We build vacuum coating and analysis tools, and each chamber now carries a bought high-vacuum pump with a separate controller rack. We want our own water-cooled turbomolecular pump with its controller built in, 1,000 a year.

1. Nitrogen pumping speed of at least 450 L/s, and 1e-7 mbar or better with the inlet blanked.
2. It must keep working against 8 mbar from the backing pump.
3. Inlet: ISO-K 160 flange. Backing port: KF25, with a 12 mm tube fitted. Purge and vent gas: electric valve on a KF16 port, 8 mm tube.
4. Room under the chamber: 310 mm high, 235 mm wide, 340 mm deep, fittings included. Mass at most 18.5 kg, for a two-person lift.
5. It must run in any position.
6. Supply: 53 to 60 V DC, up to 560 W, on a two-pole power D-sub. Control: two 9-way D-subs. We also need a 24 V outlet of 0.2 A for an accessory.
7. Cooling water: 1 L/min at 3 to 7 bar and 15 to 35 °C, in 6 mm tube.
8. Ambient 10 to 45 °C, indoors, IP20.
9. Continuous duty, with 15,000 hours between bearing changes.
10. If the rotor seizes at full speed, the pump must hold together and keep every fragment inside.
11. Pumped gases are clean and not corrosive. No zinc, brass or paint may face the vacuum.
12. Works cost at most €3,500.

The maker is a mid-sized vacuum equipment firm with sheet-metal work, CNC turning and milling, grinding, clean washing, balancing and electronics assembly. Its regular suppliers cover castings, forgings, extrusions, pressings, mouldings, heat treatment, plating, springs, windings and circuit boards.

---

**What 450 L/s and 8 mbar demand**

An ISO-K 160 inlet leaves room for blades of 75 mm tip radius. With a 32 mm root the open ring is π(7.5² − 3.2²) = 145 cm². Nitrogen strikes it at 11.8 L/s per cm², or 1,700 L/s, so 26% must be captured. That takes fast blades: 48,000 rpm gives 0.075 × 5,027 rad/s = 377 m/s at the tip.

At 8 mbar a molecule flies only about 0.008 mm between collisions. Blade rows spaced in millimetres no longer compress there, so a screw drag stage follows them.

The load cases are spin stress, a seized rotor, an inrush of air, and the rotor's weight of about 18 N in any direction.

**Fitting it all into 310 mm**

| Choice | Taken | Alternative, and why it loses |
|---|---|---|
| Spindle | Upper bearing and motor inside the hollow rotor | Both bearings below the rotor: the 83 mm overlap is lost, so 280 becomes 363 mm |
| Bearings | Two greased hybrid ball bearings | Active magnetic bearings: no wear, but sensors, amplifiers and catch bearings strain the €3,500 |
| Controller | 50 mm bay under the base | Box on the flank: 210 + 50 = 260 mm, over the 235 |
| Stators | Half discs of bent sheet | Milled discs: freer blade shape, but 12 milled halves per pump |
| Water | Copper hoop round the housing | Drilled housing: water touches aluminium, and each plug is a possible leak |

**Seven blade rows that a cutter can reach**

The rotor is one piece of 7075: seven rows and the drag sleeve. Angles fall from 40° at the inlet to 20° at the bottom: steep blades catch gas, flat ones compress it. The blades are flat, without twist. A free ring at the sleeve's 57 mm radius carries ρv² = 2,810 × 287² = 231 MPa, under half of the alloy's yield at room temperature. Hot strength, creep, blade roots and balance-screw holes have yet to be worked out.

Because the rotor is one piece, the six stator discs come in halves, slid in from the sides. Spacer rings pinch their rims. An O-ring under the stack presses it against a shoulder in the housing and takes up the tolerances. Cold axial gaps are about 1 mm at their smallest.

**A drag gap that survives speed**

Six helical grooves, 1.5 mm deep, surround the smooth sleeve at a cold gap of 0.5 mm. At speed the sleeve widens by 231/71,700 × 57 = 0.18 mm. The upper bearing can move 0.1 mm sideways. That leaves about 0.2 mm, so the rotor may run 0.2/(57 × 0.0000236) = 150 K hotter than the stator before they touch.

**A spindle without play in any position**

The 6001 bearings stand 116 mm apart, the upper near the rotor's centre of mass. Its cup lies on two rubber rings and a cushion, which damp unbalance; the lower one slides in a stiff stainless carrier. A spring of 2.3 mm wire, compressed 6 mm, gives 8 N/mm × 6 = 48 N. Upside down, 48 − 18 = 30 N still loads the upper bearing. A shoulder stops the rotor after 0.4 mm of lift, which leaves 1 − 0.4 = 0.6 mm between blades; their bending in the inrush is still to be calculated.

The rotor is shrunk on the shaft for life, 0.045 mm tight on 14 mm. The motor magnet sits on a separate quill, clamped between the inner rings, so the bearings come off without disturbing the rotor's seat. Spin alone puts about 8,300 × 58² = 28 MPa into the brittle magnet, so a titanium sleeve holds it in compression.

**Winding in air, grease in clean gas**

A thin PEEK can between magnet and core is the vacuum wall, so motor leads need no feedthrough. Purge gas enters below the can, passes round the upper bearing and leaves through a 0.4 mm gap, 18 mm long, between tower and rotor. This keeps pumped gas off the grease.

**500 W into the water**

At 500 W, a 10 K rise needs 500/(4,186 × 10) = 0.012 kg/s, or 0.72 L/min. The 6 mm tube is bonded into a groove at the housing's foot. Two small fans move air over the converter board.

**Materials and processes at 1,000 a year**

| Pieces | Material | Process and what it asks |
|---|---|---|
| Base | 6061 | Milled from wrought stock: no pores, straight ducts, round pocket corners |
| Housing, spacers, drag stator, tower, bottom cap | 6061 | Turned: seats cut in one chucking, grooves open at their ends |
| Rotor | 7075 | Turned, blades milled on five axes, balanced |
| Stator halves | 5052 sheet | Stamped in a progressive die: slits wider than the sheet |
| Shaft; quill | 420 stainless | Turned and ground, shaft hardened, quill honed |
| Bearing cup, carrier, thrust ring, backing adapter | 304 | Turned; bearing seats ground |
| Preload spring | 304 | Coiled |
| Magnet sleeve; can | Titanium; PEEK | Turned; sleeve bore ground |
| Motor core; winding | NO20 steel; copper | Stamped and stacked; wound and impregnated |
| Cooling hoop; water blocks | Copper; brass | Bent; milled and nickel-plated |
| Yokes | 304 | Laser-cut plate, milled seat |
| Block stay | 6061 | Laser-cut, drilled |
| Panel, bottom cover | 5052 | Laser-cut, cover bent, panel powder-coated |
| Fan gaskets; board | Foam; FR4 | Die-cut; etched and soldered |

Bearings, magnet, valve, fans, sensors, sockets, push-in fittings, centring rings, seals and fasteners are bought.

**Order of assembly**

1. Fit dowels, accessory socket, seals and can to the base, then the tower with its wound core, then carrier and drag stator.
2. Join the rotor at 130 °C to the shaft from liquid nitrogen. Add upper bearing and quill, and lower the set into the tower.
3. From below, fit spring, thrust ring, lower bearing, nut and cap. Balance the set on its own bearings.
4. Build up stator halves and spacers row by row.
5. Bond the hoop to the housing, lower the housing over the stack, screw it down and fit the block stay.
6. Add port fittings and valve, then leak-test.
7. Build converter, fans and panel on the cover, plug in the leads and close the bay.

**Check against the brief**

| Need | Verdict |
|---|---|
| 1. 450 L/s; 1e-7 mbar | To be tested; speed estimated at 540 L/s |
| 2. 8 mbar backing | To be tested; estimated limit 10 mbar |
| 3. Gas connections | Met: ISO-K 160, KF25 with 12 mm elbow, KF16 with valve and 8 mm fitting |
| 4. Room | Met: 280 × 210 × 308 mm, over the purge fitting, in 310 × 235 × 340 |
| 4. Mass | Met: rated 16.5 kg, limit 18.5 |
| 5. Any position | To be tested on its side, where weight rests on the rubber; axial preload suffices |
| 6. Supply and control | Sockets met, accessory 0.25 A; 500 W limit and 53 to 60 V to be tested |
| 7. Water | Flow met at 0.72 of 1 L/min for 10 K; pump temperatures with 35 °C water not shown, to be worked out; 7 bar to be tested, though the tube sees only 0.7 × 2/1 = 1.4 MPa |
| 8. 10 to 45 °C | To be tested |
| 8. IP20 | Met: vent slots are 3.5 mm wide, against a 12.5 mm probe |
| 9. 15,000 hours | To be tested |
| 10. Seized rotor | To be tested, after a containment sum; twelve hardened dowels share the torque, but their holes need work (below) |
| 11. Vacuum materials | Open: the 7075 rotor holds 5 to 6% zinc, so the buyer must allow it or the alloy must change; nothing else that faces the vacuum is zinc, brass or painted; the brass purge fitting lies upstream of the valve |
| 12. €3,500 | Not costed, which must be done before release; ball bearings and stamped stators serve it |

**Weak spots that stay open**

- Twelve hardened 6 mm dowels at 89 mm radius share a seizure torque of 6 kN m at 5.6 kN each, or about 200 MPa in shear. Six would carry 11.2 kN or 400 MPa each, close to what a plain stainless pin bears. Clearance may load them unevenly. With only half of the twelve bearing, the hardened pins still hold, but the housing's aluminium takes 11,200/(6 × 6.9) = 270 MPa on average, just under its yield of about 275 MPa, and more next to the joint. The holes can dent there before the other dowels bear, so the joint needs longer dowels or holes closer than 6.2 mm, and the crash test must include it.
- Critical speeds, estimated near 14,000 and above 90,000 rpm, depend on the stiffness of rubber and bearings. A run-up test must confirm them.
- The upper bearing has no temperature sensor. Its heat must be calculated, or a sensor added.
- One 36 sccm valve both purges and vents, so each litre takes about 28 minutes to fill. Unless the buyer agrees to that, a faster vent valve is needed.
- Bearing changes need the stack off and a new balance, so they are factory work; the buyer has yet to be asked.

design.py (build123d, millimetres) builds the pieces and their assembly, and ends with product, the parts list, where each made piece names the folder of its shop programs. Its other words: bodies: what moves as one, the first standing still; joins: how the copies of a body hold; joints: a tree, each at 0 in the pose drawn; after: joints that move first; cables: drawn only; order: each copy with the way it comes from, and how far; show: about six seconds of the product at work; along: threaded on before the wire is fixed; in_place: wound, tied or threaded where it sits; yearly: how many are made in a year; spec: the ratings, loads, sizes and flows of such a product; harnesses: wires and cables with their ends, holds and runs, cut to length. Part 1 of 2:

FILE: design.py
"""Water-cooled compound turbomolecular pump with built-in converter."""
from collections import namedtuple
from math import asin, atan, cos, degrees, hypot, radians, sin, tan

from build123d import *


# Base: D-shaped, with the converter bay underneath. Names that end in _Z are heights over the floor.
BASE_R, FRONT, BASE_Z, BASE_EDGE = 105, 100, 114, 0.8
BAY_R, BAY_Z, REBATE_R, REBATE_Z = 95, 50, 102.5, 5
CHANNEL_R, CHANNEL_Z = (51, 76), 104  # gathers the pumped gas
OUTLET_AT, OUTLET_D, DUCT_D, DUCT_L, PURGE_D = (-62, -15), 22, 24, 88, 8
LEAD_R, LEAD_D, SCREW_Z = 31.5, 7, 89  # wire ways and the seat of the long screws
EYE_Z = 95  # M8 hole for a lifting eye at the back
SOCKET_AT, SOCKET_D, SOCKET_RIM = (79, -75), 22, 2

# Housing, with an ISO 1609 ISO-K 160 flange
HOUSING_R, NECK_R, SHOULDER_Z, NECK_Z, TOP_Z = 94, 81, 235, 247, 280
FLANGE_R, FLANGE_T, RECESS_R, RECESS_H, CLAW_R, CLAW_H, RIM_WIRE = 90, 12, 76.5, 4.5, (82.5, 87.5), 2, 3
RIB_Z, RIB_PITCH, RIBS, RIB_GAP, RIB_H = 133, 8, 10, 4, 2.5
DOWEL_D, DOWEL_L, DOWEL_UP, DOWEL_SEAT, DOWEL_HOLE = 6, 20, 7.5, 5.98, 6.2  # twelve hardened dowels take a crash torque of 6 kN m before the screws bear

# Blade stack and drag stage
Row = namedtuple("Row", "height angle blades thick root")
INLET, UPPER = Row(12, 40, 18, 1.2, 32), Row(8, 35, 30, 1, 36)
MIDDLE, LOWER = Row(6, 28, 36, 1, 50), Row(4, 20, 40, 0.8, 57)
STATORS = [LOWER, LOWER, MIDDLE, MIDDLE, UPPER, UPPER]
TIP_R, BORE_R, STATOR_R, STACK_R, STACK_Z = 75, 76, 79.3, 81, 169
NEST_R, NEST_H, TOP_SPACER_H = 79.5, 2.5, 3
GAP, PLAY, PINCH = 1, 0.03, 0.03
FOIL, INNER_RIM, SPLIT, SPOKE, SLIT, BEND_Y = 0.5, 3, 0.2, 1.6, 0.8, 1.1
STATOR_Z = [STACK_Z + sum(2 * (row.height + GAP) for row in STATORS[:i]) for i in range(len(STATORS))]
ROTOR_ROWS = [(LOWER, STACK_Z - GAP - LOWER.height)] + [
    (row, z + under.height + GAP) for row, under, z in zip(STATORS[:-1] + [INLET], STATORS, STATOR_Z)]
SLEEVE_Z, SLEEVE_T, HUB_Z, NUT_Z, HUB_BORE, THROAT_R, WELL_R = 111, 2, 203, 230, 14, 29, 24
TRIM_HOLES, TRIM_START, TRIM_D, TRIM_L = 12, 15, 3, 4
ROTOR_Z = ROTOR_ROWS[-1][1] + INLET.height
DRAG_R, DRAG_DEPTH, DRAG_LEAD, DRAG_STARTS, DRAG_WIDTH = LOWER.root + 0.5, 1.5, 84, 6, 10  # pumps against about 10 mbar

# Spindle, on two 6001 hybrid bearings. The upper one lies on rubber at the centre of mass, the lower one in a stiff seat:
# the critical speeds are near 14,000 rpm and above 90,000
BEARING_ID, BEARING_OD, BEARING_W, LOWER_Z, UPPER_Z = 12, 28, 8, 70, 186
JOURNAL_R, RACE_R = BEARING_ID / 2 + 0.002, BEARING_OD / 2 + 0.004  # k5 and H6: the outer rings slide
HUB_SHRINK, MAGNET_SHRINK, CORE_SHRINK = 0.045, 0.03, 0.08  # on the diameter
SEAT_R, CUP_LIP, LIP_R, FLOAT, SEAL_GAP = 17, 4, 12.5, 0.1, 0.4
TOWER_R, TOWER_Z, HEAD_R, HEAD_Z, BYPASS_R, BYPASS_D, BYPASS_Z = 48, 111, THROAT_R - SEAL_GAP, 200, 21, 4, (174, 177.5)
CAN_R, CAN_T, CAN_FOOT_R, CAN_Z, CAN_TOP_Z = 15, 1.5, 22, 105, 172
CORE_R, CORE_Z, CORE_H, SLOT_R, SLOTS, TOOTH, END_TURNS = 35, 127, 25, (17.5, 28), 12, 3, 8
QUILL_R, SHAFT_Z, SHAFT_TOP_Z, MAGNET_R, MAGNET_Z, MAGNET_H = 8, LOWER_Z - 7, NUT_Z + 13, 11.5, 125, 29
CARRIER_R, CARRIER_T, MOUTH_R, CAP_R, CAP_T, PLUG_H = 20, 4, 14.1, 28, 5, 7
THRUST_T, LIFT, SPRING_D, SPRING_WIRE, SPRING_H = 2, 0.4, 24, 2.3, 16
CARRIER_Z, SPRING_Z = BAY_Z - CARRIER_T, LOWER_Z + BEARING_W + THRUST_T
PROBE_AT, PROBE_D, PROBE_Z = (0, 17), 3, LOWER_Z + BEARING_W / 2
GLAND = {1.5: (2.1, 1.3), 2: (2.7, 1.55), 2.5: (3.4, 1.9)}  # O-ring cord: width and depth of its room
FACE_SEALS = [(164, BASE_Z), (87, TOWER_Z)]  # O-ring bore, face
CAN_SEAL_Z, CARRIER_SEAL_Z, CAP_SEAL_Z, DAMPERS, CUSHION_H = (108, 167.5), 84, 50, (3, 9), 1.8

# Ports: ISO 2861 KF flanges on centring rings, each under a three-screw yoke on the KF bulkhead circle
Port = namedtuple("Port", "x z flange recess bore neck slot screw_r opening")  # the slot passes the largest standard tube, 28 or 20
BACKING, PURGE = Port(-74, 86, 40, 26.2, 24, 24, 29, 48 / 2, 0), Port(0, 96, 30, 17.2, 15, 16, 21, 38.1 / 2, 90)
KF_RIM, KF_TAPER, KF_RECESS, KF_WEB, YOKE_T, YOKE_LAP, YOKE_TEETH, YOKE_EYE_D = 3, 15, 2.5, 3.9, 10, 4, 3.5, 2.5
G4, G8 = (13.16, 1.337), (9.73, 0.907)  # ISO 228 G1/4 and G1/8: diameter, pitch
ADAPTER_H, COIL_AT, COIL_L, COIL_W, PLUG_L, PLUG_W, PLUG_DROP = 9, 35, 37, 30, 26, 28, 26
PLUG_Z, PLUG_AT = PURGE.z - (COIL_W + PLUG_DROP) / 2, COIL_AT + COIL_L + 3 - PLUG_L

# Water cooling: a hoop of half-hard tube, bonded into its groove with heat-conducting epoxy; two screws close its end blocks
TUBE_D, TUBE_WALL, HOOP_R, HOOP_Z, HOOP_RUN, END_R, END_X, END_L, BOND = 6, 1, 95, 125, 10, 12, 8, 12, 0.05
HOOP_OPEN = degrees(asin((END_X + END_R) / hypot(HOOP_R + END_R, HOOP_RUN)) + atan(HOOP_RUN / (HOOP_R + END_R)))
BLOCK_Y, BLOCK_W, BLOCK_L, BLOCK_H, WATER_UP = -107, 2 * END_X, 30, (-10, 15), 5.5
CLAMP_SCREWS, CLAMP_SINK = [(-5, -6), (-5, 10)], 3
STAY_X, STAY_T, BLOCK_SCREWS = END_X + BLOCK_W / 2, 10, [(-12, -6), (-26, -6)]

# Converter
SHEET, PANEL_Z, PANEL_FOOT = 1.5, 52, 7
COVER_Z = REBATE_Z - SHEET
PANEL_SCREWS = [(x, z) for x in (-100.5, 100.5) for z in (17, 41)]
VENTS, VENT_L, VENT_W = [(x, 13 + 10 * i) for x in (-79, 79) for i in range(4)], 28, 3.5
BOARD_Z, BOARD_T, BOARD_X, BOARD_Y = COVER_Z + 6, 1.6, 56, (1 - FRONT, 62)
FUSE_PEG = (25.2, -81.2)
DSUB_SCREWS, DSUB_UP, DSUB_STACK, DSUB_WINDOW = 25, 6.3, 19.05, 1.8  # IEC 60807-3 shell size E; the window clears the shell of the plug
CONTROL_X, LAMP_X, SUPPLY_X, SUPPLY_PIN_Y, LAMP_UP = -14, 5, 24, -92, (3, 8, 13)
DECK_Z = BOARD_Z + BOARD_T
DSUBS = [(CONTROL_X, DECK_Z + DSUB_UP), (CONTROL_X, DECK_Z + DSUB_UP + DSUB_STACK), (SUPPLY_X, DECK_Z + DSUB_UP)]
BUSH_AT, BUSH_D = (46, 36), 8
FAN_X, FAN_Y, FAN_Z, FAN, FAN_T, FAN_HOLES, EAR_W = 76, -95.6, 30, 30, 10, 24, 37
GASKET_H, GASKET_RIM, GASKET_T = 42, 3.5, 4
POSTS = [(x, y) for x in (-50, 50) for y in (-90, -25, 49)] + [(LAMP_X, -78)]

FOOT = (Align.CENTER, Align.CENTER, Align.MIN)
HEAD = (Align.CENTER, Align.CENTER, Align.MAX)
CUT = Mode.SUBTRACT


def polar(r, angle):
    return r * cos(radians(angle)), r * sin(radians(angle))


def circle_of(r, count, start=0):
    return [polar(r, start + 360 * i / count) for i in range(count)]


HOUSING_SCREWS, TOWER_SCREWS, CAP_SCREWS = circle_of(88.5, 6), circle_of(39.5, 4, 45), circle_of(24, 3, 30)
DOWELS, BYPASSES = circle_of(89, 12, 15), circle_of(BYPASS_R, 4)
STAY_SCREWS = [polar(BASE_R, angle) for angle in (-64, -57)]
LEDGE_R = (BAY_R + REBATE_R) / 2
COVER_SCREWS = circle_of(LEDGE_R, 6)[:4] + [(-LEDGE_R, -75), (LEDGE_R, -75)]
YOKE_SCREWS = [(p.x + x, p.z + z) for p in (BACKING, PURGE) for x, z in circle_of(p.screw_r, 3, p.opening + 60)]


def over(foot, *corners):
    """Corners (radius, height over the floor), counted from a piece's own foot."""
    return [(r, z - foot) for r, z in corners]


def section(outside, inside):
    """Half section of a turned piece, between two contours that both rise."""
    with BuildSketch(Plane.XZ) as sketch:
        Polygon(*outside, *reversed(inside), align=None)
    return sketch.sketch


def band(r0, r1, z0, z1):
    return section([(max(r0, r1), z0), (max(r0, r1), z1)], [(min(r0, r1), z0), (min(r0, r1), z1)])


def gland(mouth, floor, z, cord):
    """A turned O-ring groove about the height z."""
    return mouth, floor, z - GLAND[cord][0] / 2, z + GLAND[cord][0] / 2


def front(x, z, out=0):
    """A place on the base's front face, with its z axis pointing out."""
    return Pos(x, -FRONT - out, z) * Rot(90, 0, 0)


def flank(x, y, z):
    """A place on a left or right face, with its z axis pointing away from the middle."""
    return Pos(x, y, z) * Rot(0, 90 if x > 0 else -90, 0)


def d_shape(r, depth=FRONT):
    with BuildSketch() as sketch:
        with BuildLine():
            Polyline((-r, 0), (-r, -depth), (r, -depth), (r, 0))
            CenterArc((0, 0), r, 0, 180)
        make_face()
    return sketch.sketch


def make_base():
    with BuildPart() as base:
        extrude(d_shape(BASE_R), BASE_Z)
        chamfer(base.edges().group_by(Axis.Z)[-1], BASE_EDGE)
        extrude(d_shape(BAY_R), BAY_Z, mode=CUT)
        extrude(d_shape(REBATE_R), REBATE_Z, mode=CUT)
        revolve(section([(CARRIER_R + 0.8, BAY_Z), (CARRIER_R, BAY_Z + 0.8), (CARRIER_R, CAN_Z), (CAN_FOOT_R, CAN_Z),
                         (CAN_FOOT_R, TOWER_Z - 0.8), (CAN_FOOT_R + 0.8, TOWER_Z), (TOWER_R, TOWER_Z), (TOWER_R, BASE_Z)],
                        [(0, BAY_Z), (0, BASE_Z)]), mode=CUT)
        revolve(band(*CHANNEL_R, CHANNEL_Z, BASE_Z), mode=CUT)
        width, depth = GLAND[2.5]
        for bore, z in FACE_SEALS:
            revolve(band((bore + 2.5 - width) / 2, (bore + 2.5 + width) / 2, z - depth, z), mode=CUT)
        with Locations((*OUTLET_AT, BACKING.z - DUCT_D / 2 + 1)):
            Cylinder(OUTLET_D / 2, BASE_Z, align=FOOT, mode=CUT)
        with Locations((-LEAD_R, 0), (LEAD_R, 0)):
            Hole(LEAD_D / 2)
        with Locations((*SOCKET_AT, BASE_Z)):
            CounterBoreHole(8, SOCKET_D / 2, SOCKET_RIM, 16)
            Hole(14.5 / 2)
        for port, d, length in ((BACKING, DUCT_D, DUCT_L), (PURGE, PURGE_D, FRONT)):
            with Locations(front(port.x, port.z)):
                CounterBoreHole(d / 2, port.recess / 2, KF_RECESS, length)
        with Locations(*[front(*at) for at in YOKE_SCREWS]):
            Hole(2, 12)
        with Locations(*[front(*at) for at in PANEL_SCREWS]):
            Hole(1.5, 8)
        with Locations(*[(*at, BASE_Z) for at in STAY_SCREWS]):
            Hole(2, 8)
        with Locations(*[(*at, BASE_Z) for at in DOWELS]):
            CounterBoreHole(2.9, DOWEL_SEAT / 2, DOWEL_L - DOWEL_UP, DOWEL_L - DOWEL_UP + 1)
        with Locations(Pos(0, BASE_R, EYE_Z) * Rot(-90, 0, 0)):
            Hole(4, 16)
        for places, d, head in ((HOUSING_SCREWS, 5.5, 10), (TOWER_SCREWS, 4.5, 8)):
            with Locations(*[Pos(*at, SCREW_Z) * Rot(180, 0, 0) for at in places]):
                CounterBoreHole(d / 2, head / 2, 0)
        with Locations(*[(*at, BAY_Z) for at in CAP_SCREWS], *[(*at, REBATE_Z) for at in COVER_SCREWS]):
            Hole(1.5, 8)
    return base.part


FLANGE_Z, CLAMP_Z = TOP_Z - FLANGE_T, STATOR_Z[-1] + FOIL + TOP_SPACER_H - PINCH  # the stack bears on the inner shoulder
HOUSING_OUT = over(BASE_Z, (HOUSING_R, BASE_Z), (HOUSING_R, SHOULDER_Z),
                   (NECK_R, NECK_Z), (NECK_R, FLANGE_Z), (FLANGE_R, FLANGE_Z), (FLANGE_R, TOP_Z))
HOUSING_IN = over(BASE_Z, (STACK_R + 0.5, BASE_Z), (STACK_R, BASE_Z + 3), (STACK_R, CLAMP_Z), (BORE_R, CLAMP_Z),
                  (BORE_R, TOP_Z - RECESS_H), (RECESS_R, TOP_Z - RECESS_H), (RECESS_R, TOP_Z))
RIB_GROOVES = [(HOUSING_R, HOUSING_R - RIB_H, z, z + RIB_GAP) for z in (RIB_Z - BASE_Z + RIB_PITCH * i for i in range(RIBS))]
CLAW_GROOVE = (*CLAW_R, FLANGE_Z - BASE_Z, FLANGE_Z - BASE_Z + CLAW_H)


def make_housing():
    with BuildPart() as housing:
        revolve(section(HOUSING_OUT, HOUSING_IN))
        for groove in RIB_GROOVES + [CLAW_GROOVE]:
            revolve(band(*groove), mode=CUT)
        fillet(housing.edges(Select.LAST).filter_by(GeomType.CIRCLE).group_by(Axis.Z)[-1], 1.8)
        with Locations((0, 0, HOOP_Z - BASE_Z)):
            Torus(HOOP_R - BOND, TUBE_D / 2, mode=CUT)
        with Locations((0, 0, TOP_Z - FLANGE_T / 2 - BASE_Z)):
            Torus(FLANGE_R, RIM_WIRE / 2, mode=CUT)
        with Locations(*HOUSING_SCREWS):
            Hole(2.5, 12)
        with Locations(*DOWELS):
            Hole(DOWEL_HOLE / 2, DOWEL_UP + 0.5)
    return housing.part


def blade(row, lean, reach):
    """One flat blade along x; its upper edge leans toward lean * y."""
    run, half = lean * row.height / 2 / tan(radians(row.angle)), row.thick / 2 / sin(radians(row.angle))
    with BuildPart() as one:
        with BuildSketch(Plane.YZ.offset(row.root - 1.5)):
            Polygon((-run - half, 0), (-run + half, 0), (run + half, row.height), (run - half, row.height), align=None)
        extrude(amount=reach)
        Cylinder(reach, 3 * row.height, rotation=(0, 0, 180), mode=Mode.INTERSECT)
    return one.part


def neck_of(stator):
    """The rotor's radius inside a stator's inner rim."""
    return stator.root - INNER_RIM - GAP


def hub_contour():
    corners = [(LOWER.root, SLEEVE_Z)]
    for (under, z0), (above, z1), stator in zip(ROTOR_ROWS, ROTOR_ROWS[1:], STATORS):
        corners += [(under.root, z0 + under.height), (neck_of(stator), z0 + under.height), (neck_of(stator), z1), (above.root, z1)]
    return over(SLEEVE_Z, *corners, (INLET.root, ROTOR_Z))


BELL_R = LOWER.root - SLEEVE_T
ROTOR_BELL = over(SLEEVE_Z, (BELL_R, SLEEVE_Z), (BELL_R, 152), (43, 163), (43, 168), (THROAT_R, 182), (THROAT_R, HUB_Z - 2),
                  (THROAT_R - 2, HUB_Z), (HUB_BORE / 2, HUB_Z))
ROTOR_WELL = over(SLEEVE_Z, (HUB_BORE / 2, NUT_Z), (WELL_R - 4, NUT_Z), (WELL_R, NUT_Z + 4), (WELL_R, ROTOR_Z))
# Two rings of tapped holes for the balance screws, in necks where the stress is low: radius, height, depth
TRIM_PLANES = [(neck_of(STATORS[i]), STATOR_Z[i] + STATORS[i].height / 2, depth) for i, depth in ((2, 5), (5, 9))]


def trim_holes(r, z):
    return [Rot(0, 0, 360 * i / TRIM_HOLES + TRIM_START) * flank(r, 0, z) for i in range(TRIM_HOLES)]


def make_rotor():
    # Seven blade rows and the drag sleeve in one, turning clockwise from above. The blades have no twist
    with BuildPart() as rotor:
        revolve(section(hub_contour(), ROTOR_BELL + ROTOR_WELL))
        for r, z, depth in TRIM_PLANES:
            with Locations(*trim_holes(r, z - SLEEVE_Z)):
                Hole(TRIM_D / 2, depth)
        for row, z in ROTOR_ROWS:
            one = blade(row, -1, TIP_R)
            with Locations((0, 0, z - SLEEVE_Z)), PolarLocations(0, row.blades):
                add(one)
    return rotor.part


def stator_leaf(row, grow=0):
    """A stator blade in the flat, beside the spoke on +x from which it is bent; grown by the slit, its window."""
    radii = row.root - grow, TIP_R + grow
    far = [Vector(r, grow - SLIT - SPOKE / 2).rotate(Axis.Z, 360 / row.blades) for r in reversed(radii)]
    return [(r, SPOKE / 2) for r in radii] + [(p.X, p.Y) for p in far]


def bend_allowance(angle, thickness):
    return radians(angle) * 1.38 * thickness


def make_stator(row):
    # Half a disc of sheet. Each blade is bent up from its spoke instead of twisted
    hinge, end = Axis((0, BEND_Y, 2 * FOIL), (1, 0, 0)), BEND_Y + bend_allowance(row.angle, FOIL)
    with BuildSketch() as flat:
        Polygon((row.root, end), (TIP_R, end), *stator_leaf(row)[2:], align=None)
    with BuildPart() as leaf:
        with Locations((row.root, SPOKE / 4)):
            Box(TIP_R - row.root, BEND_Y - SPOKE / 4, FOIL, align=Align.MIN)
        revolve(leaf.faces().sort_by(Axis.Y)[-1], hinge, row.angle)
        extrude((Pos(0, BEND_Y - end) * flat.sketch).rotate(hinge, row.angle), FOIL)
    with BuildPart() as half:
        with BuildSketch():
            Circle(STATOR_R)
            Circle(row.root - INNER_RIM, mode=CUT)
            with PolarLocations(0, row.blades // 2, -90, 180):
                Polygon(*stator_leaf(row, SLIT), align=None, mode=CUT)
            split(bisect_by=Plane.YZ.offset(SPLIT / 2))
        extrude(amount=FOIL)
        with PolarLocations(0, row.blades // 2, -90, 180):
            add(leaf.part)
    return half.part


def spigot(top):
    """The stator halves lie on it, and the skirt of the next spacer goes round both."""
    return [(STACK_R - PLAY, top - NEST_H), (NEST_R - PLAY, top - NEST_H), (NEST_R - PLAY, top)]


SKIRT = [(NEST_R + 0.5, 0), (NEST_R, 1), (NEST_R, NEST_H), (BORE_R, NEST_H)]


def spacer_contour(row=None):
    """The spacer over a stator row; the top one has no row, and no spigot."""
    upper = spigot(NEST_H + 2 * (row.height + GAP) - FOIL) if row else [(STACK_R - PLAY, NEST_H + TOP_SPACER_H)]
    return [(STACK_R - PLAY, 0), *upper]


def make_spacer(row=None):
    outside = spacer_contour(row)
    with BuildPart() as spacer:
        revolve(section(outside, SKIRT + [(BORE_R, outside[-1][1])]))
    return spacer.part


FUNNEL_Z = ROTOR_ROWS[0][1] - GAP
STEP_Z = BASE_Z + GLAND[2.5][1]  # an O-ring under this step presses the stack up and takes up its tolerances
DRAG_OUT = over(SLEEVE_Z, (CHANNEL_R[1] - PLAY, SLEEVE_Z), (CHANNEL_R[1] - PLAY, STEP_Z), (STACK_R - PLAY, STEP_Z), *spigot(STACK_Z))
DRAG_IN = over(SLEEVE_Z, (DRAG_R, SLEEVE_Z), (DRAG_R, FUNNEL_Z - 6), (BORE_R, FUNNEL_Z), (BORE_R, STACK_Z))


def make_drag_stator():
    with BuildPart() as groove:
        with BuildLine():
            Helix(DRAG_LEAD, FUNNEL_Z - SLEEVE_Z + DRAG_WIDTH + 1, DRAG_R, center=(0, 0, -1))
        sweep(band(DRAG_R - 1, DRAG_R + DRAG_DEPTH, -1 - DRAG_WIDTH, -1), is_frenet=True)
    with BuildPart() as stator:
        revolve(section(DRAG_OUT, DRAG_IN))
        with PolarLocations(0, DRAG_STARTS):
            add(groove.part, mode=CUT)
    return stator.part


CORE_TOP_Z = CORE_Z + CORE_H
ROOF_Z, CUP_Z, WAY_R = CORE_TOP_Z + END_TURNS + 2, UPPER_Z - CUP_LIP, CAN_R - CAN_T
TOWER_OUT = over(TOWER_Z, (TOWER_R - PLAY, TOWER_Z), (TOWER_R - PLAY, 129), (39, 129), (39, 166), (HEAD_R, 177), (HEAD_R, HEAD_Z))
TOWER_ROOM = over(TOWER_Z, (CORE_R + 0.3, TOWER_Z), (CORE_R + 0.3, CORE_Z - 3), (CORE_R, CORE_Z - 1), (CORE_R, CORE_TOP_Z), (CORE_R - 1.5, CORE_TOP_Z),
                  (CORE_R - 1.5, ROOF_Z), (CAN_R + 0.8, ROOF_Z), (CAN_R, ROOF_Z + 1.5), (CAN_R, CAN_TOP_Z), (WAY_R, CAN_TOP_Z))
TOWER_SEAT = over(TOWER_Z, (WAY_R, CUP_Z - CUSHION_H), (16.1, CUP_Z - CUSHION_H), (16.1, CUP_Z - 2 * FLOAT), (SEAT_R, CUP_Z - 2 * FLOAT),
                  (SEAT_R, HEAD_Z - 3), (SEAT_R + 0.8, HEAD_Z))
TOWER_GROOVE = gland(CAN_R, CAN_R + 1.5, CAN_SEAL_Z[1] - TOWER_Z, 2)
BYPASS_GROOVE = (WAY_R, BYPASS_R, *(z - TOWER_Z for z in BYPASS_Z))


def make_tower():
    """Purge gas goes round the upper bearing by a groove and four holes, and leaves by the narrow gap between head and rotor."""
    with BuildPart() as tower:
        revolve(section(TOWER_OUT, TOWER_ROOM + TOWER_SEAT))
        for groove in (TOWER_GROOVE, BYPASS_GROOVE):
            revolve(band(*groove), mode=CUT)
        with Locations(*TOWER_SCREWS):
            Hole(2, 10)
        with Locations(*[(*at, HEAD_Z - TOWER_Z) for at in BYPASSES]):
            Hole(BYPASS_D / 2, HEAD_Z - BYPASS_Z[0])
    return tower.part


CAN_OUT = over(CAN_Z, (CAN_FOOT_R - 0.05, CAN_Z), (CAN_FOOT_R - 0.05, TOWER_Z), (CAN_R - 0.05, TOWER_Z),
               (CAN_R - 0.05, CAN_TOP_Z - 1.8), (CAN_R - 0.65, CAN_TOP_Z - 0.3))
CAN_IN = [(WAY_R, 0), (WAY_R, CAN_OUT[-1][1])]
CAN_GROOVE = gland(CAN_FOOT_R, CAN_FOOT_R - GLAND[2][1], CAN_SEAL_Z[0] - CAN_Z, 2)


def make_can():
    """The vacuum wall between magnet and winding."""
    with BuildPart() as can:
        revolve(section(CAN_OUT, CAN_IN))
        revolve(band(*CAN_GROOVE), mode=CUT)
    return can.part


CUP_H = CUP_LIP + BEARING_W
CUP_OUT = [(SEAT_R - FLOAT, 0), (SEAT_R - FLOAT, CUP_H)]
CUP_IN = [(QUILL_R + SEAL_GAP, 0), (QUILL_R + SEAL_GAP, CUP_LIP - 1), (LIP_R, CUP_LIP - 1), (LIP_R, CUP_LIP), (RACE_R, CUP_LIP), (RACE_R, CUP_H)]
CUP_GROOVES = [gland(SEAT_R, SEAT_R - GLAND[1.5][1], z, 1.5) for z in DAMPERS]


def make_bearing_cup():
    """Floats in the tower on two damping rings and a cushion. Vacuum grease between the rings damps it and carries its heat."""
    with BuildPart() as cup:
        revolve(section(CUP_OUT, CUP_IN))
        for groove in CUP_GROOVES:
            revolve(band(*groove), mode=CUT)
    return cup.part


CARRIER_OUT = over(CARRIER_Z, (CAP_R, CARRIER_Z), (CAP_R, BAY_Z), (CARRIER_R - 0.01, BAY_Z), (CARRIER_R - 0.01, CARRIER_SEAL_Z + 3),
                   (15.5, CARRIER_SEAL_Z + 8), (15.5, SPRING_Z + SPRING_H + 3))
CARRIER_IN = over(CARRIER_Z, (MOUTH_R + 0.5, CARRIER_Z), (MOUTH_R, CARRIER_Z + 1.5), (MOUTH_R, LOWER_Z - 3), (RACE_R, LOWER_Z - 2),
                  (RACE_R, SPRING_Z + LIFT), (LIP_R, SPRING_Z + LIFT), (LIP_R, SPRING_Z + SPRING_H),
                  (QUILL_R + SEAL_GAP, SPRING_Z + SPRING_H), (QUILL_R + SEAL_GAP, SPRING_Z + SPRING_H + 3))
CARRIER_GROOVE = gland(CARRIER_R, CARRIER_R - GLAND[2][1], CARRIER_SEAL_Z - CARRIER_Z, 2)
PROBE_POCKET = (PROBE_D + 0.2, PROBE_Z + 0.5 - CARRIER_Z)


def make_bearing_carrier():
    """The lower outer ring slides in it, greased, and sheds its heat past the thermistor, which lies in heat paste on the air side.
    The shoulder over the thrust ring stops the rotor when an inrush of air lifts it."""
    with BuildPart() as carrier:
        revolve(section(CARRIER_OUT, CARRIER_IN))
        revolve(band(*CARRIER_GROOVE), mode=CUT)
        with Locations(*CAP_SCREWS):
            Hole(1.7)
        with Locations(PROBE_AT):
            Hole(PROBE_POCKET[0] / 2, PROBE_POCKET[1])
    return carrier.part


CAP_OUT = [(CAP_R, -CAP_T), (CAP_R, 0), (MOUTH_R - PLAY, 0), (MOUTH_R - PLAY, PLUG_H)]
CAP_GROOVE = gland(MOUTH_R, MOUTH_R - GLAND[2][1], CAP_SEAL_Z - CARRIER_Z, 2)


def make_bottom_cap():
    with BuildPart() as cap:
        revolve(section(CAP_OUT, [(0, -CAP_T), (0, PLUG_H)]))
        revolve(band(*CAP_GROOVE), mode=CUT)
        with Locations(*CAP_SCREWS):
            Hole(1.7)
        with Locations(PROBE_AT):
            Hole(2)
    return cap.part


QUILL_Z, ABUT_Z, COLLAR_R, COLLAR_Z = LOWER_Z + BEARING_W, UPPER_Z + BEARING_W, 11, MAGNET_Z + MAGNET_H
HUB_SEAT_R = (HUB_BORE + HUB_SHRINK) / 2  # both ground: the seat's upper half stays tight when speed and heat widen the hub
SHAFT_LOWER = over(SHAFT_Z, (4.4, SHAFT_Z), (5, SHAFT_Z + 0.6), (5, LOWER_Z + 0.5), (JOURNAL_R, LOWER_Z + 0.5),
                   (JOURNAL_R, ABUT_Z), (QUILL_R, ABUT_Z), (QUILL_R, ABUT_Z + 1), (COLLAR_R, ABUT_Z + 4))
SHAFT_UPPER = over(SHAFT_Z, (COLLAR_R, HUB_Z), (HUB_SEAT_R, HUB_Z), (HUB_SEAT_R, NUT_Z - 2.5), (6.6, NUT_Z - 1), (5, NUT_Z - 1),
                   (5, SHAFT_TOP_Z - 1), (4, SHAFT_TOP_Z))
SHAFT_RELIEFS = [(5, 4.4, SHAFT_LOWER[2][1] - 1.5, SHAFT_LOWER[2][1]), (HUB_SEAT_R, 3.9, SHAFT_UPPER[-3][1], SHAFT_UPPER[-3][1] + 3)]
SHAFT_WAIST = (QUILL_R, 5.95, QUILL_Z + 12 - SHAFT_Z, UPPER_Z - 12 - SHAFT_Z)  # the upper bearing passes it freely


def make_shaft():
    with BuildPart() as shaft:
        revolve(section(SHAFT_LOWER + SHAFT_UPPER, [(0, 0), (0, SHAFT_TOP_Z - SHAFT_Z)]))
        for relief in SHAFT_RELIEFS + [SHAFT_WAIST]:
            revolve(band(*relief), mode=CUT)
    return shaft.part


QUILL_BORE_R = JOURNAL_R + 0.004
QUILL_OUT = over(QUILL_Z, (QUILL_R - 0.02, QUILL_Z), (QUILL_R - 0.02, COLLAR_Z), (COLLAR_R, COLLAR_Z),
                 (COLLAR_R, COLLAR_Z + 4), (QUILL_R, COLLAR_Z + 4), (QUILL_R, UPPER_Z))


def make_motor_quill():
    """Carries the magnet. The shaft nut clamps it between the inner rings, so that both bearings come off without touching the rotor's seat."""
    with BuildPart() as quill:
        revolve(section(QUILL_OUT, [(QUILL_BORE_R, 0), (QUILL_BORE_R, UPPER_Z - QUILL_Z)]))
    return quill.part


MAGNET_SLEEVE = (MAGNET_R - MAGNET_SHRINK / 2, WAY_R - 0.5, 0, MAGNET_H)
THRUST_RING = (9.5, BEARING_OD / 2 - 0.1, 0, THRUST_T)


def make_ring(r0, r1, z0, z1):
    with BuildPart() as ring:
        revolve(band(r0, r1, z0, z1))
    return ring.part


def make_magnet_sleeve():
    return make_ring(*MAGNET_SLEEVE)


def make_thrust_ring():
    return make_ring(*THRUST_RING)


def make_preload_spring():
    return make_ring(SPRING_D / 2 - SPRING_WIRE, SPRING_D / 2, 0, SPRING_H)


def slots(liner=0):
    with BuildSketch() as sketch:
        Circle(SLOT_R[1] - liner)
        Circle(SLOT_R[0] + liner, mode=CUT)
        with PolarLocations(CORE_R / 2, SLOTS):
            Rectangle(CORE_R, TOOTH + 2 * liner, mode=CUT)
    return sketch.sketch


def make_motor_core(stock=0):
    with BuildPart() as core:
        with BuildSketch():
            Circle(CORE_R + CORE_SHRINK / 2 + stock)
            Circle(CAN_R + 0.1, mode=CUT)
            add(slots(), mode=CUT)
            with PolarLocations(SLOT_R[0], SLOTS, 180 / SLOTS):
                Rectangle(6, 2, mode=CUT)
        extrude(amount=CORE_H)
    return core.part


def make_motor_winding():
    with BuildPart() as winding:
        extrude(slots(0.25), CORE_H)
        for z in (-END_TURNS, CORE_H):
            revolve(band(SLOT_R[0] - 1, CORE_R - 2.5, z, z + END_TURNS))
    return winding.part


def kf_back(port, r):
    """Thickness of a KF flange at the radius r."""
    return KF_RIM + (port.flange / 2 - r) * tan(radians(KF_TAPER))


def kf_contour(port, length):
    return [(port.flange / 2, 0), (port.flange / 2, KF_RIM), (port.neck / 2, kf_back(port, port.neck / 2)), (port.neck / 2, length)]


def kf_bore(port, bore, length):
    return [(port.recess / 2, 0), (port.recess / 2, KF_RECESS), (bore / 2, KF_RECESS), (bore / 2, length)]


def make_backing_adapter():
    with BuildPart() as adapter:
        revolve(section(kf_contour(BACKING, ADAPTER_H), kf_bore(BACKING, G4[0], ADAPTER_H)))
    return adapter.part


def yoke_outline(port):
    """A horseshoe that opens toward +x, toothed along its slanted flanks."""
    x, y = polar(port.screw_r, 60)
    a, b = Vector(-5, y + 5.5), Vector(-port.screw_r - 5.5, 8)
    count, notch = round((b - a).length / YOKE_TEETH), Vector(0, 0, 0.8).cross((b - a).normalized())
    teeth = [a + (b - a) * (i + along) / count + notch * deep for i in range(count) for along, deep in ((0, 0), (0.5, 0), (0.75, 1))]
    half = [(x + 5.5, y + 3), (x + 3, y + 5.5)] + [(p.X, p.Y) for p in teeth + [b]]  # plain sides for the vise
    with BuildSketch() as sketch:
        Polygon(*half, *[(u, -v) for u, v in reversed(half)], align=None)
        Circle(port.flange / 2 - YOKE_LAP, mode=CUT)
        Rectangle(port.flange, port.slot, align=(Align.MIN, Align.CENTER), mode=CUT)
    return sketch.sketch


def yoke_seat(port):
    """The cone that draws the flange onto its centring ring."""
    return [(r, KF_WEB + kf_back(port, r) - PINCH) for r in (port.flange / 2 + 0.5, port.flange / 2 - YOKE_LAP - 1)]


def yoke_eyes(port):
    return [(-port.screw_r - 2.5, y) for y in (-6.5, 6.5)]


def make_yoke(port):
    rim, lip = yoke_seat(port)
    with BuildPart() as yoke:
        extrude(yoke_outline(port), YOKE_T)
        revolve(section([(rim[0], 0), rim], [(lip[0], 0), lip]), mode=CUT)
        with Locations(*circle_of(port.screw_r, 3, 60)):
            Hole(2.25)
        with Locations(*yoke_eyes(port)):
            Hole(YOKE_EYE_D / 2)
    return yoke.part


def hoop_path():
    with BuildLine() as path:
        hoop = CenterArc((0, 0), HOOP_R, HOOP_OPEN - 90, 360 - 2 * HOOP_OPEN)
        for end, way in ((0, -1), (1, 1)):
            run = Line(hoop @ end, hoop @ end + (hoop % end) * way * HOOP_RUN)
            bend = JernArc(run @ 1, run % 1, END_R, -way * (90 - HOOP_OPEN))
            Line(bend @ 1, bend @ 1 + (0, -END_L))
    return path.wire()


def make_cooling_coil():
    path = hoop_path()
    with BuildPart() as coil:
        with BuildSketch(Plane(path @ 0, z_dir=path % 0)):
            Circle(TUBE_D / 2)
            Circle(TUBE_D / 2 - TUBE_WALL, mode=CUT)
        sweep(path=path)
    return coil.part


def make_water_block(tapped):
    """The origin is the mouth of the tube's socket. Screws pass the inlet block and pull on the outlet block."""
    with BuildPart() as block:
        with Locations((0, 0, BLOCK_H[0])):
            Box(BLOCK_W, BLOCK_L, BLOCK_H[1] - BLOCK_H[0], align=(Align.CENTER, Align.MAX, Align.MIN))
        with Locations(Plane.ZX):
            Hole(TUBE_D / 2 + 0.05, 19)
        with Locations(Pos(0, -BLOCK_L, WATER_UP) * Rot(90, 0, 0)):
            CounterBoreHole(4.4, G8[0] / 2, 8, 17)
        if tapped:
            for side, places, d, depth in ((-1, CLAMP_SCREWS, 3, 9), (1, BLOCK_SCREWS, 4, 7)):
                with Locations(*[flank(side * BLOCK_W / 2, *at) for at in places]):
                    Hole(d / 2, depth)
        else:
            with Locations(*[flank(-BLOCK_W / 2, *at) for at in CLAMP_SCREWS]):
                CounterBoreHole(1.7, 3, CLAMP_SINK)
    return block.part


def stay_outline():
    nose = BLOCK_Y - BLOCK_L
    with BuildSketch() as sketch:
        Polygon((STAY_X, nose), (STAY_X + STAY_T, nose), (STAY_X + STAY_T, BLOCK_Y - 6), (63, -FRONT), (63, -83), (STAY_X, -83), align=None)
        Circle(HOOP_R + TUBE_D / 2 + 1, mode=CUT)
    return sketch.sketch


def make_block_stay():
    # Carries the water blocks from the base, so that a hand on the fittings doesn't bend the tube
    with BuildPart() as stay:
        extrude(stay_outline(), STAY_T)
        with Locations(*STAY_SCREWS, *[flank(STAY_X, BLOCK_Y + y, HOOP_Z - BASE_Z + z) for y, z in BLOCK_SCREWS]):
            Hole(2.25)
    return stay.part


def d_shell(grow=0):
    with BuildSketch() as sketch:
        Trapezoid(17.8 + 2 * grow, 8.3 + 2 * grow, 80, rotation=180)
        fillet(sketch.vertices(), 2.5 + grow)
    return sketch.sketch


def panel_outline():
    window = d_shell(DSUB_WINDOW)
    with BuildSketch() as sketch:
        Rectangle(2 * BASE_R, PANEL_Z, align=(Align.CENTER, Align.MIN))
        Rectangle(2 * (BASE_R - PANEL_FOOT), 2 * COVER_Z, mode=CUT)
        fillet(sketch.vertices(), 1)
        with Locations(*VENTS):
            SlotOverall(VENT_L, VENT_W, mode=CUT)
        with Locations(*PANEL_SCREWS):
            Circle(1.7, mode=CUT)
        with Locations(*DSUBS):
            add(window, mode=CUT)
            with GridLocations(DSUB_SCREWS, 0, 2, 1):
                Circle(1.55, mode=CUT)
        with Locations(*[(LAMP_X, DECK_Z + up) for up in LAMP_UP]):
            Circle(1.7, mode=CUT)
        with Locations(BUSH_AT):
            Circle(BUSH_D / 2, mode=CUT)
    return sketch.sketch


def make_panel():
    with BuildPart() as panel:
        extrude(panel_outline(), SHEET)
    return panel.part


EAR_Y = FAN_Y + SHEET  # where the bends of the two fan ears begin


def cover_outline():
    with BuildSketch() as sketch:
        add(d_shape(REBATE_R - 0.3, -EAR_Y - 1))
        Rectangle(2 * FAN_X - EAR_W - 4, FRONT - 0.3, align=(Align.CENTER, Align.MAX))
        with GridLocations(2 * FAN_X, 0, 2, 1):
            Rectangle(EAR_W, -EAR_Y, align=(Align.CENTER, Align.MAX))
        with Locations(*COVER_SCREWS):
            Circle(1.7, mode=CUT)
        with Locations(*POSTS):
            Circle(2.1, mode=CUT)
    return sketch.sketch


def ear_outlines():
    """Both ears, from the end of their bends upward."""
    middle = FAN_Z - COVER_Z - 2 * SHEET
    with BuildSketch() as sketch:
        with GridLocations(2 * FAN_X, 0, 2, 1):
            Rectangle(EAR_W, middle + EAR_W / 2, align=(Align.CENTER, Align.MIN))
        fillet(sketch.vertices().group_by(Axis.Y)[-1], 2)
        with Locations((-FAN_X, middle), (FAN_X, middle)):
            Circle(FAN / 2 - 1, mode=CUT)
            with GridLocations(FAN_HOLES, FAN_HOLES, 2, 2):
                Circle(1.7, mode=CUT)
    return sketch.sketch


def make_bottom_cover():
    with BuildPart() as cover:
        extrude(cover_outline(), SHEET)
        with BuildSketch(Plane.XZ.offset(-EAR_Y)), GridLocations(2 * FAN_X, 0, 2, 1):
            Rectangle(EAR_W, SHEET, align=(Align.CENTER, Align.MIN))
        revolve(axis=Axis((0, EAR_Y, 2 * SHEET), (-1, 0, 0)), revolution_arc=90)
        extrude(Pos(0, FAN_Y, 2 * SHEET) * Rot(90, 0, 0) * ear_outlines(), SHEET)
    return cover.part


def make_fan_gasket():
    """A foam frame, squeezed between a fan's ear and the panel, so that all its air passes the slots."""
    with BuildPart() as gasket:
        with BuildSketch():
            Rectangle(EAR_W, GASKET_H)
            Rectangle(EAR_W - 2 * GASKET_RIM, GASKET_H - 2 * GASKET_RIM, mode=CUT)
        extrude(amount=GASKET_T)
    return gasket.part


def make_board():
    with BuildPart() as board:
        with Locations((0, sum(BOARD_Y) / 2)):
            Box(2 * BOARD_X, BOARD_Y[1] - BOARD_Y[0], BOARD_T, align=FOOT)
        with Locations(*POSTS):
            Hole(1.6)
        with Locations((SUPPLY_X, SUPPLY_PIN_Y)), Locations(*TWO_WAY):
            Hole(1.1)
        with Locations(FUSE_PEG):
            Hole(1.2)
    return board.part


# Bought parts

def hexagon(across_flats, z=0):
    with BuildSketch(Plane.XY.offset(z)) as sketch:
        RegularPolygon(across_flats / 2, 6, major_radius=False)
    return sketch.sketch


def make_cap_screw(d, length):
    head, key = {3: (5.5, 2.5), 4: (7, 3), 5: (8.5, 4)}[d]
    with BuildPart() as screw:
        Cylinder(head / 2, d, align=FOOT)
        chamfer(screw.edges().sort_by(Axis.Z)[-1], d / 10)
        Cylinder(d / 2, length, align=HEAD)
        extrude(hexagon(key, d), -0.55 * d, mode=CUT)
    return screw.part


def make_pan_screw(d, length):
    with BuildPart() as screw:
        Cylinder(d - 0.2, 2.4, align=FOOT)
        fillet(screw.edges().sort_by(Axis.Z)[-1], 1.3)
        Cylinder(d / 2, length, align=HEAD)
        with Locations((0, 0, 2.4)), PolarLocations(0, 2, angular_range=180):
            Box(3, 0.7, 2.8, mode=CUT)
    return screw.part


def make_nut(d, across_flats, height, insert=0):
    with BuildPart() as nut:
        Cylinder(0.6 * across_flats, height, align=FOOT)
        chamfer(nut.edges().filter_by(GeomType.CIRCLE), 0.11 * across_flats)
        extrude(hexagon(across_flats), height, mode=Mode.INTERSECT)
        if insert:
            Cylinder(0.46 * across_flats, height + insert, align=FOOT)
        Hole(d / 2)
    return nut.part


def make_stud(d, length, across_flats, height, bore=0, depth=None, spigot=0):
    """A hexagon on a thread: the stud of a fitting, a jack screw or a sensor."""
    with BuildPart() as stud:
        extrude(hexagon(across_flats), height)
        Cylinder(d / 2, length, align=HEAD)
        if spigot:
            Cylinder(spigot / 2, height + 4, align=FOOT)
        if bore:
            with Locations((0, 0, height)):
                Hole(bore / 2, depth)
    return stud.part


def make_bearing_sensor():
    with BuildPart() as sensor:
        add(make_stud(4, CAP_T - 0.5, 7, 4))
        Cylinder(PROBE_D / 2, PROBE_Z - CARRIER_Z + CAP_T, align=HEAD)
    return sensor.part


def make_dowel():
    with BuildPart() as pin:
        Cylinder(DOWEL_D / 2, DOWEL_L, align=FOOT)
        chamfer(pin.edges().filter_by(GeomType.CIRCLE), 0.6)
    return pin.part


def make_balance_screw():
    with BuildPart() as screw:
        Cylinder(TRIM_D / 2, TRIM_L, align=HEAD)
        extrude(hexagon(1.5), -1.5, mode=CUT)
        Hole(0.4)
    return screw.part


def make_o_ring(bore, cord):
    with BuildPart() as ring:
        Torus((bore + cord) / 2, cord / 2)
    return ring.part


def make_centring_ring(port):
    lip = port.recess / 2 - 0.1
    with BuildPart() as ring:
        revolve(band(port.bore / 2, lip, -2, KF_WEB + 2))
        revolve(band(lip, port.flange / 2 - 6, 0, KF_WEB))
    return ring.part


def make_elbow(tube, d, knee, arm, angle):
    """The swivelling body of a push-in elbow; its mouth leans toward +y."""
    mouth = Pos(0, 0, knee) * Rot(-angle, 0, 0)
    with BuildLine() as path:
        FilletPolyline((0, 0, 0), (0, 0, knee), (mouth * Pos(0, 0, arm - 3)).position, radius=0.46 * d)
    with BuildPart() as elbow:
        with BuildSketch():
            Circle(0.44 * d)
            Circle(tube / 3, mode=CUT)
        sweep(path=path.wire())
        socket = section([(d / 2, 0.35 * arm), (d / 2, arm - 3), (tube / 2 + 1, arm - 3), (tube / 2 + 1, arm - 1.5), (d / 2 - 0.5, arm - 1.5), (d / 2 - 0.5, arm)],
                         [(tube / 2, 0.35 * arm), (tube / 2, arm)])
        revolve(mouth * socket, mouth.z_axis)
        with Locations(mouth * Pos(0, 0, arm)):
            Cylinder(tube / 2, 0.6 * arm, align=HEAD, mode=CUT)
        Hole(tube / 2, 4)
    return elbow.part


def make_valve_body():
    """KF16 flange, seat block and the plunger tube, which ends in the G1/8 gas inlet."""
    block, coil = 22 - KF_WEB, COIL_AT - KF_WEB
    with BuildPart() as body:
        revolve(section(kf_contour(PURGE, block), kf_bore(PURGE, 3, block)))
        with BuildSketch(Plane.XY.offset(block)):
            RectangleRounded(26, 26, 8)
        extrude(amount=coil - block)
        with Locations((0, 0, block)):
            Cylinder(G8[0] / 2, coil - block + COIL_L + 7, align=FOOT)
        Hole(1.5)
    return body.part


def make_valve_coil():
    with BuildPart() as coil:
        Box(COIL_W, COIL_W, COIL_L, align=FOOT)
        fillet(coil.edges(), 1.5)
        Hole(G8[0] / 2)
        with Locations(Pos(0, -COIL_W / 2, PLUG_AT + PLUG_L / 2 - COIL_AT) * Rot(90, 0, 0)):
            Hole(1.5, 7)
    return coil.part


def make_valve_plug():
    """EN 175301-803 form A plug, its cable gland toward the pump."""
    with BuildPart() as plug:
        Box(PLUG_W, PLUG_DROP, PLUG_L, align=FOOT)
        fillet(plug.edges(), 2)
        extrude(hexagon(14), -8)
        with Locations(Pos(0, -PLUG_DROP / 2, PLUG_L / 2) * Rot(90, 0, 0)):
            CounterBoreHole(1.7, 3.5, 6)
    return plug.part


def make_purge_fitting():
    with BuildPart() as fitting:
        extrude(hexagon(15), 12)
        Cylinder(7.25, 28, align=FOOT)
        Hole(G8[0] / 2, 9)
        with Locations((0, 0, 28)):
            CounterBoreHole(2.5, 5, 15)
        revolve(band(4, 5.5, 20, 23), mode=CUT)
    return fitting.part


def make_release_collar():
    with BuildPart() as collar:
        revolve(band(4, 5.4, -7, -5))
        revolve(band(4, 4.95, -5, 1))
        revolve(band(4, 7.25, 1, 3))
    return collar.part


def make_d_socket(decks, contacts, contact_d):
    """Angled D-sub socket; the origin is on its flange, level with the board."""
    shell, insert = d_shell(), d_shell(-0.5)
    with BuildPart() as socket:
        Box(30.8, 2 * DSUB_UP + (decks - 1) * DSUB_STACK, 13, align=(Align.CENTER, Align.MIN, Align.MAX))
        for up in (DSUB_UP + DSUB_STACK * i for i in range(decks)):
            extrude(Pos(0, up) * shell, 6)
            extrude(Pos(0, up, 6) * insert, -0.5, mode=CUT)
            with Locations(*[(x, up + y, 6) for x, y in contacts]):
                Hole(contact_d / 2, 6)
            with Locations((0, up)), GridLocations(DSUB_SCREWS, 0, 2, 1):
                Hole(2.84 / 2, 6)
    return socket.part


def make_lamps():
    with BuildPart() as lamps:
        Box(4.6, 16, 8, align=(Align.CENTER, Align.MIN, Align.MAX))
        with Locations(*[(0, up) for up in LAMP_UP]):
            Cylinder(1.45, 2.5, align=FOOT)
        fillet(lamps.edges().group_by(Axis.Z)[-1], 1)
    return lamps.part


def make_cable_bush():
    with BuildPart() as bush:
        revolve(band(2, BUSH_D / 2 + 1.5, -2, SHEET + 3))
        revolve(band(BUSH_D / 2, BUSH_D, 0, SHEET), mode=CUT)
    return bush.part


def make_accessory_socket():
    with BuildPart() as socket:
        Cylinder(SOCKET_D / 2 - 0.2, SOCKET_RIM, align=FOOT)
        Cylinder(8, 10, align=HEAD)
        with Locations((0, 0, SOCKET_RIM)):
            Hole(6, 7)
            with GridLocations(6, 0, 2, 1):
                Cylinder(1, 7, align=HEAD)
            with GridLocations(0, SOCKET_D - 5, 1, 2):  # for a pin spanner
                Hole(1.25, SOCKET_RIM - 0.5)
    return socket.part


def make_fan():
    vane = blade(Row(6, 45, 7, 0.7, 8), 1, FAN / 2 - 1.5)
    with BuildPart() as fan:
        with BuildSketch():
            RectangleRounded(FAN, FAN, 2.5)
            Circle(FAN / 2 - 1, mode=CUT)
            Circle(8)
            with GridLocations(FAN_HOLES, FAN_HOLES, 2, 2):
                Circle(1.6, mode=CUT)
        extrude(amount=-FAN_T)
        with PolarLocations(0, 2, angular_range=180):
            Box(FAN - 1, 2, 1.5, align=HEAD)
        with Locations((0, 0, -9)), PolarLocations(0, 7):
            add(vane)
    return fan.part


TWO_WAY = [(-3.43, 0), (3.43, 0)]  # contacts of the supply socket
NINE_WAY = [(1.385 * i, 1.42 if i % 2 == 0 else -1.42) for i in range(-4, 5)]
FANS = [front(x, FAN_Z, -FAN_Y - FRONT) for x in (-FAN_X, FAN_X)]
FAN_SCREWS = [at * hole for at in FANS for hole in GridLocations(FAN_HOLES, FAN_HOLES, 2, 2)]
WATER_PORTS = [Pos(x, BLOCK_Y - BLOCK_L, HOOP_Z + WATER_UP) * Rot(90, 0, 0) for x in (-END_X, END_X)]
UPWARD = Rot(180, 0, 0)
INWARD = Pos(0, 0, -FAN_T) * UPWARD  # the left fan draws air in, the right one blows it out

if __name__ == "__main__":
    def level(z):
        return Pos(0, 0, z)

    def on(port, out):
        return front(port.x, port.z, out)

    def halves(kind):
        half = make_stator(kind)
        return [level(z) * Rot(0, 0, 90 * i + turn) * half for i, z in enumerate(STATOR_Z) if STATORS[i] == kind for turn in (0, 180)]

    def spacers(kind):
        return [level(z + FOIL - NEST_H) * make_spacer(kind) for row, z in zip(STATORS[:-1], STATOR_Z) if row == kind]

    assembly = Compound(children=[
        level(0) * make_base(),  # Base-1
        level(BASE_Z) * make_housing(),  # Housing-1
        level(SLEEVE_Z) * make_rotor(),  # Rotor-1
        *halves(LOWER),  # Lower stator
        *halves(MIDDLE),  # Middle stator
        *halves(UPPER),  # Upper stator
        *spacers(LOWER),  # Lower spacer
        *spacers(MIDDLE),  # Middle spacer
        *spacers(UPPER),  # Upper spacer
        level(STATOR_Z[-1] + FOIL - NEST_H) * make_spacer(),  # Top spacer-1
        level(SLEEVE_Z) * make_drag_stator(),  # Drag stator-1
        level(TOWER_Z) * make_tower(),  # Tower-1
        level(CAN_Z) * make_can(),  # Can-1
        level(CORE_Z) * make_motor_core(),  # Motor core-1
        level(CORE_Z) * make_motor_winding(),  # Motor winding-1
        level(SHAFT_Z) * make_shaft(),  # Shaft-1
        level(MAGNET_Z) * make_ring(QUILL_R, MAGNET_R, 0, MAGNET_H),  # Motor magnet-1
        level(MAGNET_Z) * make_magnet_sleeve(),  # Magnet sleeve-1
        level(QUILL_Z) * make_motor_quill(),  # Motor quill-1
        *[level(z) * make_ring(BEARING_ID / 2, 8.55, 0, BEARING_W) for z in (LOWER_Z, UPPER_Z)],  # Bearing inner ring
        *[level(z) * make_ring(8.8, BEARING_OD / 2, 0, BEARING_W) for z in (LOWER_Z, UPPER_Z)],  # Bearing outer ring
        level(CUP_Z) * make_bearing_cup(),  # Bearing cup-1
        *[level(CUP_Z + up) * make_o_ring(31.5, 1.5) for up in DAMPERS],  # Damping ring
        level(CUP_Z - CUSHION_H / 2) * make_o_ring(28, 2),  # Cushion ring-1
        level(CARRIER_Z) * make_bearing_carrier(),  # Bearing carrier-1
        level(SPRING_Z - THRUST_T) * make_thrust_ring(),  # Thrust ring-1
        level(SPRING_Z) * make_preload_spring(),  # Preload spring-1
        level(CARRIER_Z) * make_bottom_cap(),  # Bottom cap-1
        level(LOWER_Z - 5) * make_nut(10, 16, 5),  # Shaft nut-1
        level(NUT_Z) * make_ring(5.25, 10, 0, 2),  # Rotor washer-1
        level(NUT_Z + 2) * make_nut(10, 16, 8.4),  # Rotor nut-1
        *[at * level(-0.3) * make_balance_screw() for r, z, _ in TRIM_PLANES for at in trim_holes(r, z)[::TRIM_HOLES // 2]],  # Balance screw
        level(BASE_Z - GLAND[2.5][1] / 2) * make_o_ring(FACE_SEALS[0][0], 2.5),  # Housing seal-1
        level((BASE_Z + STEP_Z) / 2) * make_o_ring(2 * CHANNEL_R[1], 2.5),  # Stack ring-1
        level(TOWER_Z - GLAND[2.5][1] / 2) * make_o_ring(FACE_SEALS[1][0], 2.5),  # Tower seal-1
        level(CAN_SEAL_Z[0]) * make_o_ring(40, 2),  # Can seal-1
        level(CAN_SEAL_Z[1]) * make_o_ring(30, 2),  # Spindle seal-1
        level(CARRIER_SEAL_Z) * make_o_ring(36, 2),  # Carrier seal-1
        level(CAP_SEAL_Z) * make_o_ring(25, 2),  # Cap seal-1
        *[Pos(*at, BASE_Z + DOWEL_UP - DOWEL_L) * make_dowel() for at in DOWELS],  # Dowel
        *[Pos(*at, SCREW_Z) * UPWARD * make_cap_screw(5, 35) for at in HOUSING_SCREWS],  # Housing screw
        *[Pos(*at, SCREW_Z) * UPWARD * make_cap_screw(4, 30) for at in TOWER_SCREWS],  # Tower screw
        *[Pos(*at, CARRIER_Z - CAP_T) * UPWARD * make_cap_screw(3, 16) for at in CAP_SCREWS],  # Cap screw
        level(HOOP_Z) * make_cooling_coil(),  # Cooling coil-1
        Pos(-END_X, BLOCK_Y, HOOP_Z) * make_water_block(tapped=False),  # Inlet block-1
        Pos(END_X, BLOCK_Y, HOOP_Z) * make_water_block(tapped=True),  # Outlet block-1
        *[flank(CLAMP_SINK - STAY_X, BLOCK_Y + y, HOOP_Z + z) * make_cap_screw(3, 20) for y, z in CLAMP_SCREWS],  # Clamp screw
        level(BASE_Z) * make_block_stay(),  # Block stay-1
        *[Pos(*at, BASE_Z + STAY_T) * make_cap_screw(4, 16) for at in STAY_SCREWS],  # Stay screw
        *[flank(STAY_X + STAY_T, BLOCK_Y + y, HOOP_Z + z) * make_cap_screw(4, 16) for y, z in BLOCK_SCREWS],  # Stay screw
        *[at * make_stud(G8[0], 6, 12, 4, 4, spigot=6.08) for at in WATER_PORTS],  # Water stud
        *[at * level(4) * make_elbow(6, 11.5, 11, 21, 90) for at in WATER_PORTS],  # Water elbow
        on(BACKING, 0) * make_centring_ring(BACKING),  # Backing centring ring-1
        on(BACKING, KF_WEB / 2) * make_o_ring(28, 5),  # Backing seal-1
        on(BACKING, KF_WEB) * make_backing_adapter(),  # Backing adapter-1
        on(BACKING, 0) * Rot(0, 0, BACKING.opening) * make_yoke(BACKING),  # Backing yoke-1
        on(BACKING, KF_WEB + ADAPTER_H) * make_stud(G4[0], 6.5, 17, 5, 8, spigot=12.1),  # Backing stud-1
        on(BACKING, KF_WEB + ADAPTER_H + 5) * Rot(0, 0, 15) * make_elbow(12, 21, 10, 28, 45),  # Backing elbow-1
        on(PURGE, 0) * make_centring_ring(PURGE),  # Purge centring ring-1
        on(PURGE, KF_WEB / 2) * make_o_ring(18, 5),  # Purge seal-1
        on(PURGE, 0) * Rot(0, 0, PURGE.opening) * make_yoke(PURGE),  # Purge yoke-1
        *[front(*at, YOKE_T) * make_cap_screw(4, 20) for at in YOKE_SCREWS],  # Yoke screw
        on(PURGE, KF_WEB) * make_valve_body(),  # Valve body-1
        on(PURGE, COIL_AT) * make_valve_coil(),  # Valve coil-1
        front(PURGE.x, PLUG_Z, PLUG_AT) * make_valve_plug(),  # Valve plug-1
        front(PURGE.x, PLUG_Z - PLUG_DROP / 2 + 6, PLUG_AT + PLUG_L / 2) * Rot(90, 0, 0) * make_pan_screw(3, 25),  # Plug screw-1
        on(PURGE, COIL_AT + COIL_L) * make_purge_fitting(),  # Purge fitting-1
        on(PURGE, COIL_AT + COIL_L + 28) * make_release_collar(),  # Release collar-1
        front(0, 0) * make_panel(),  # Panel-1
        *[front(*at, SHEET) * make_pan_screw(3, 8) for at in PANEL_SCREWS],  # Case screw
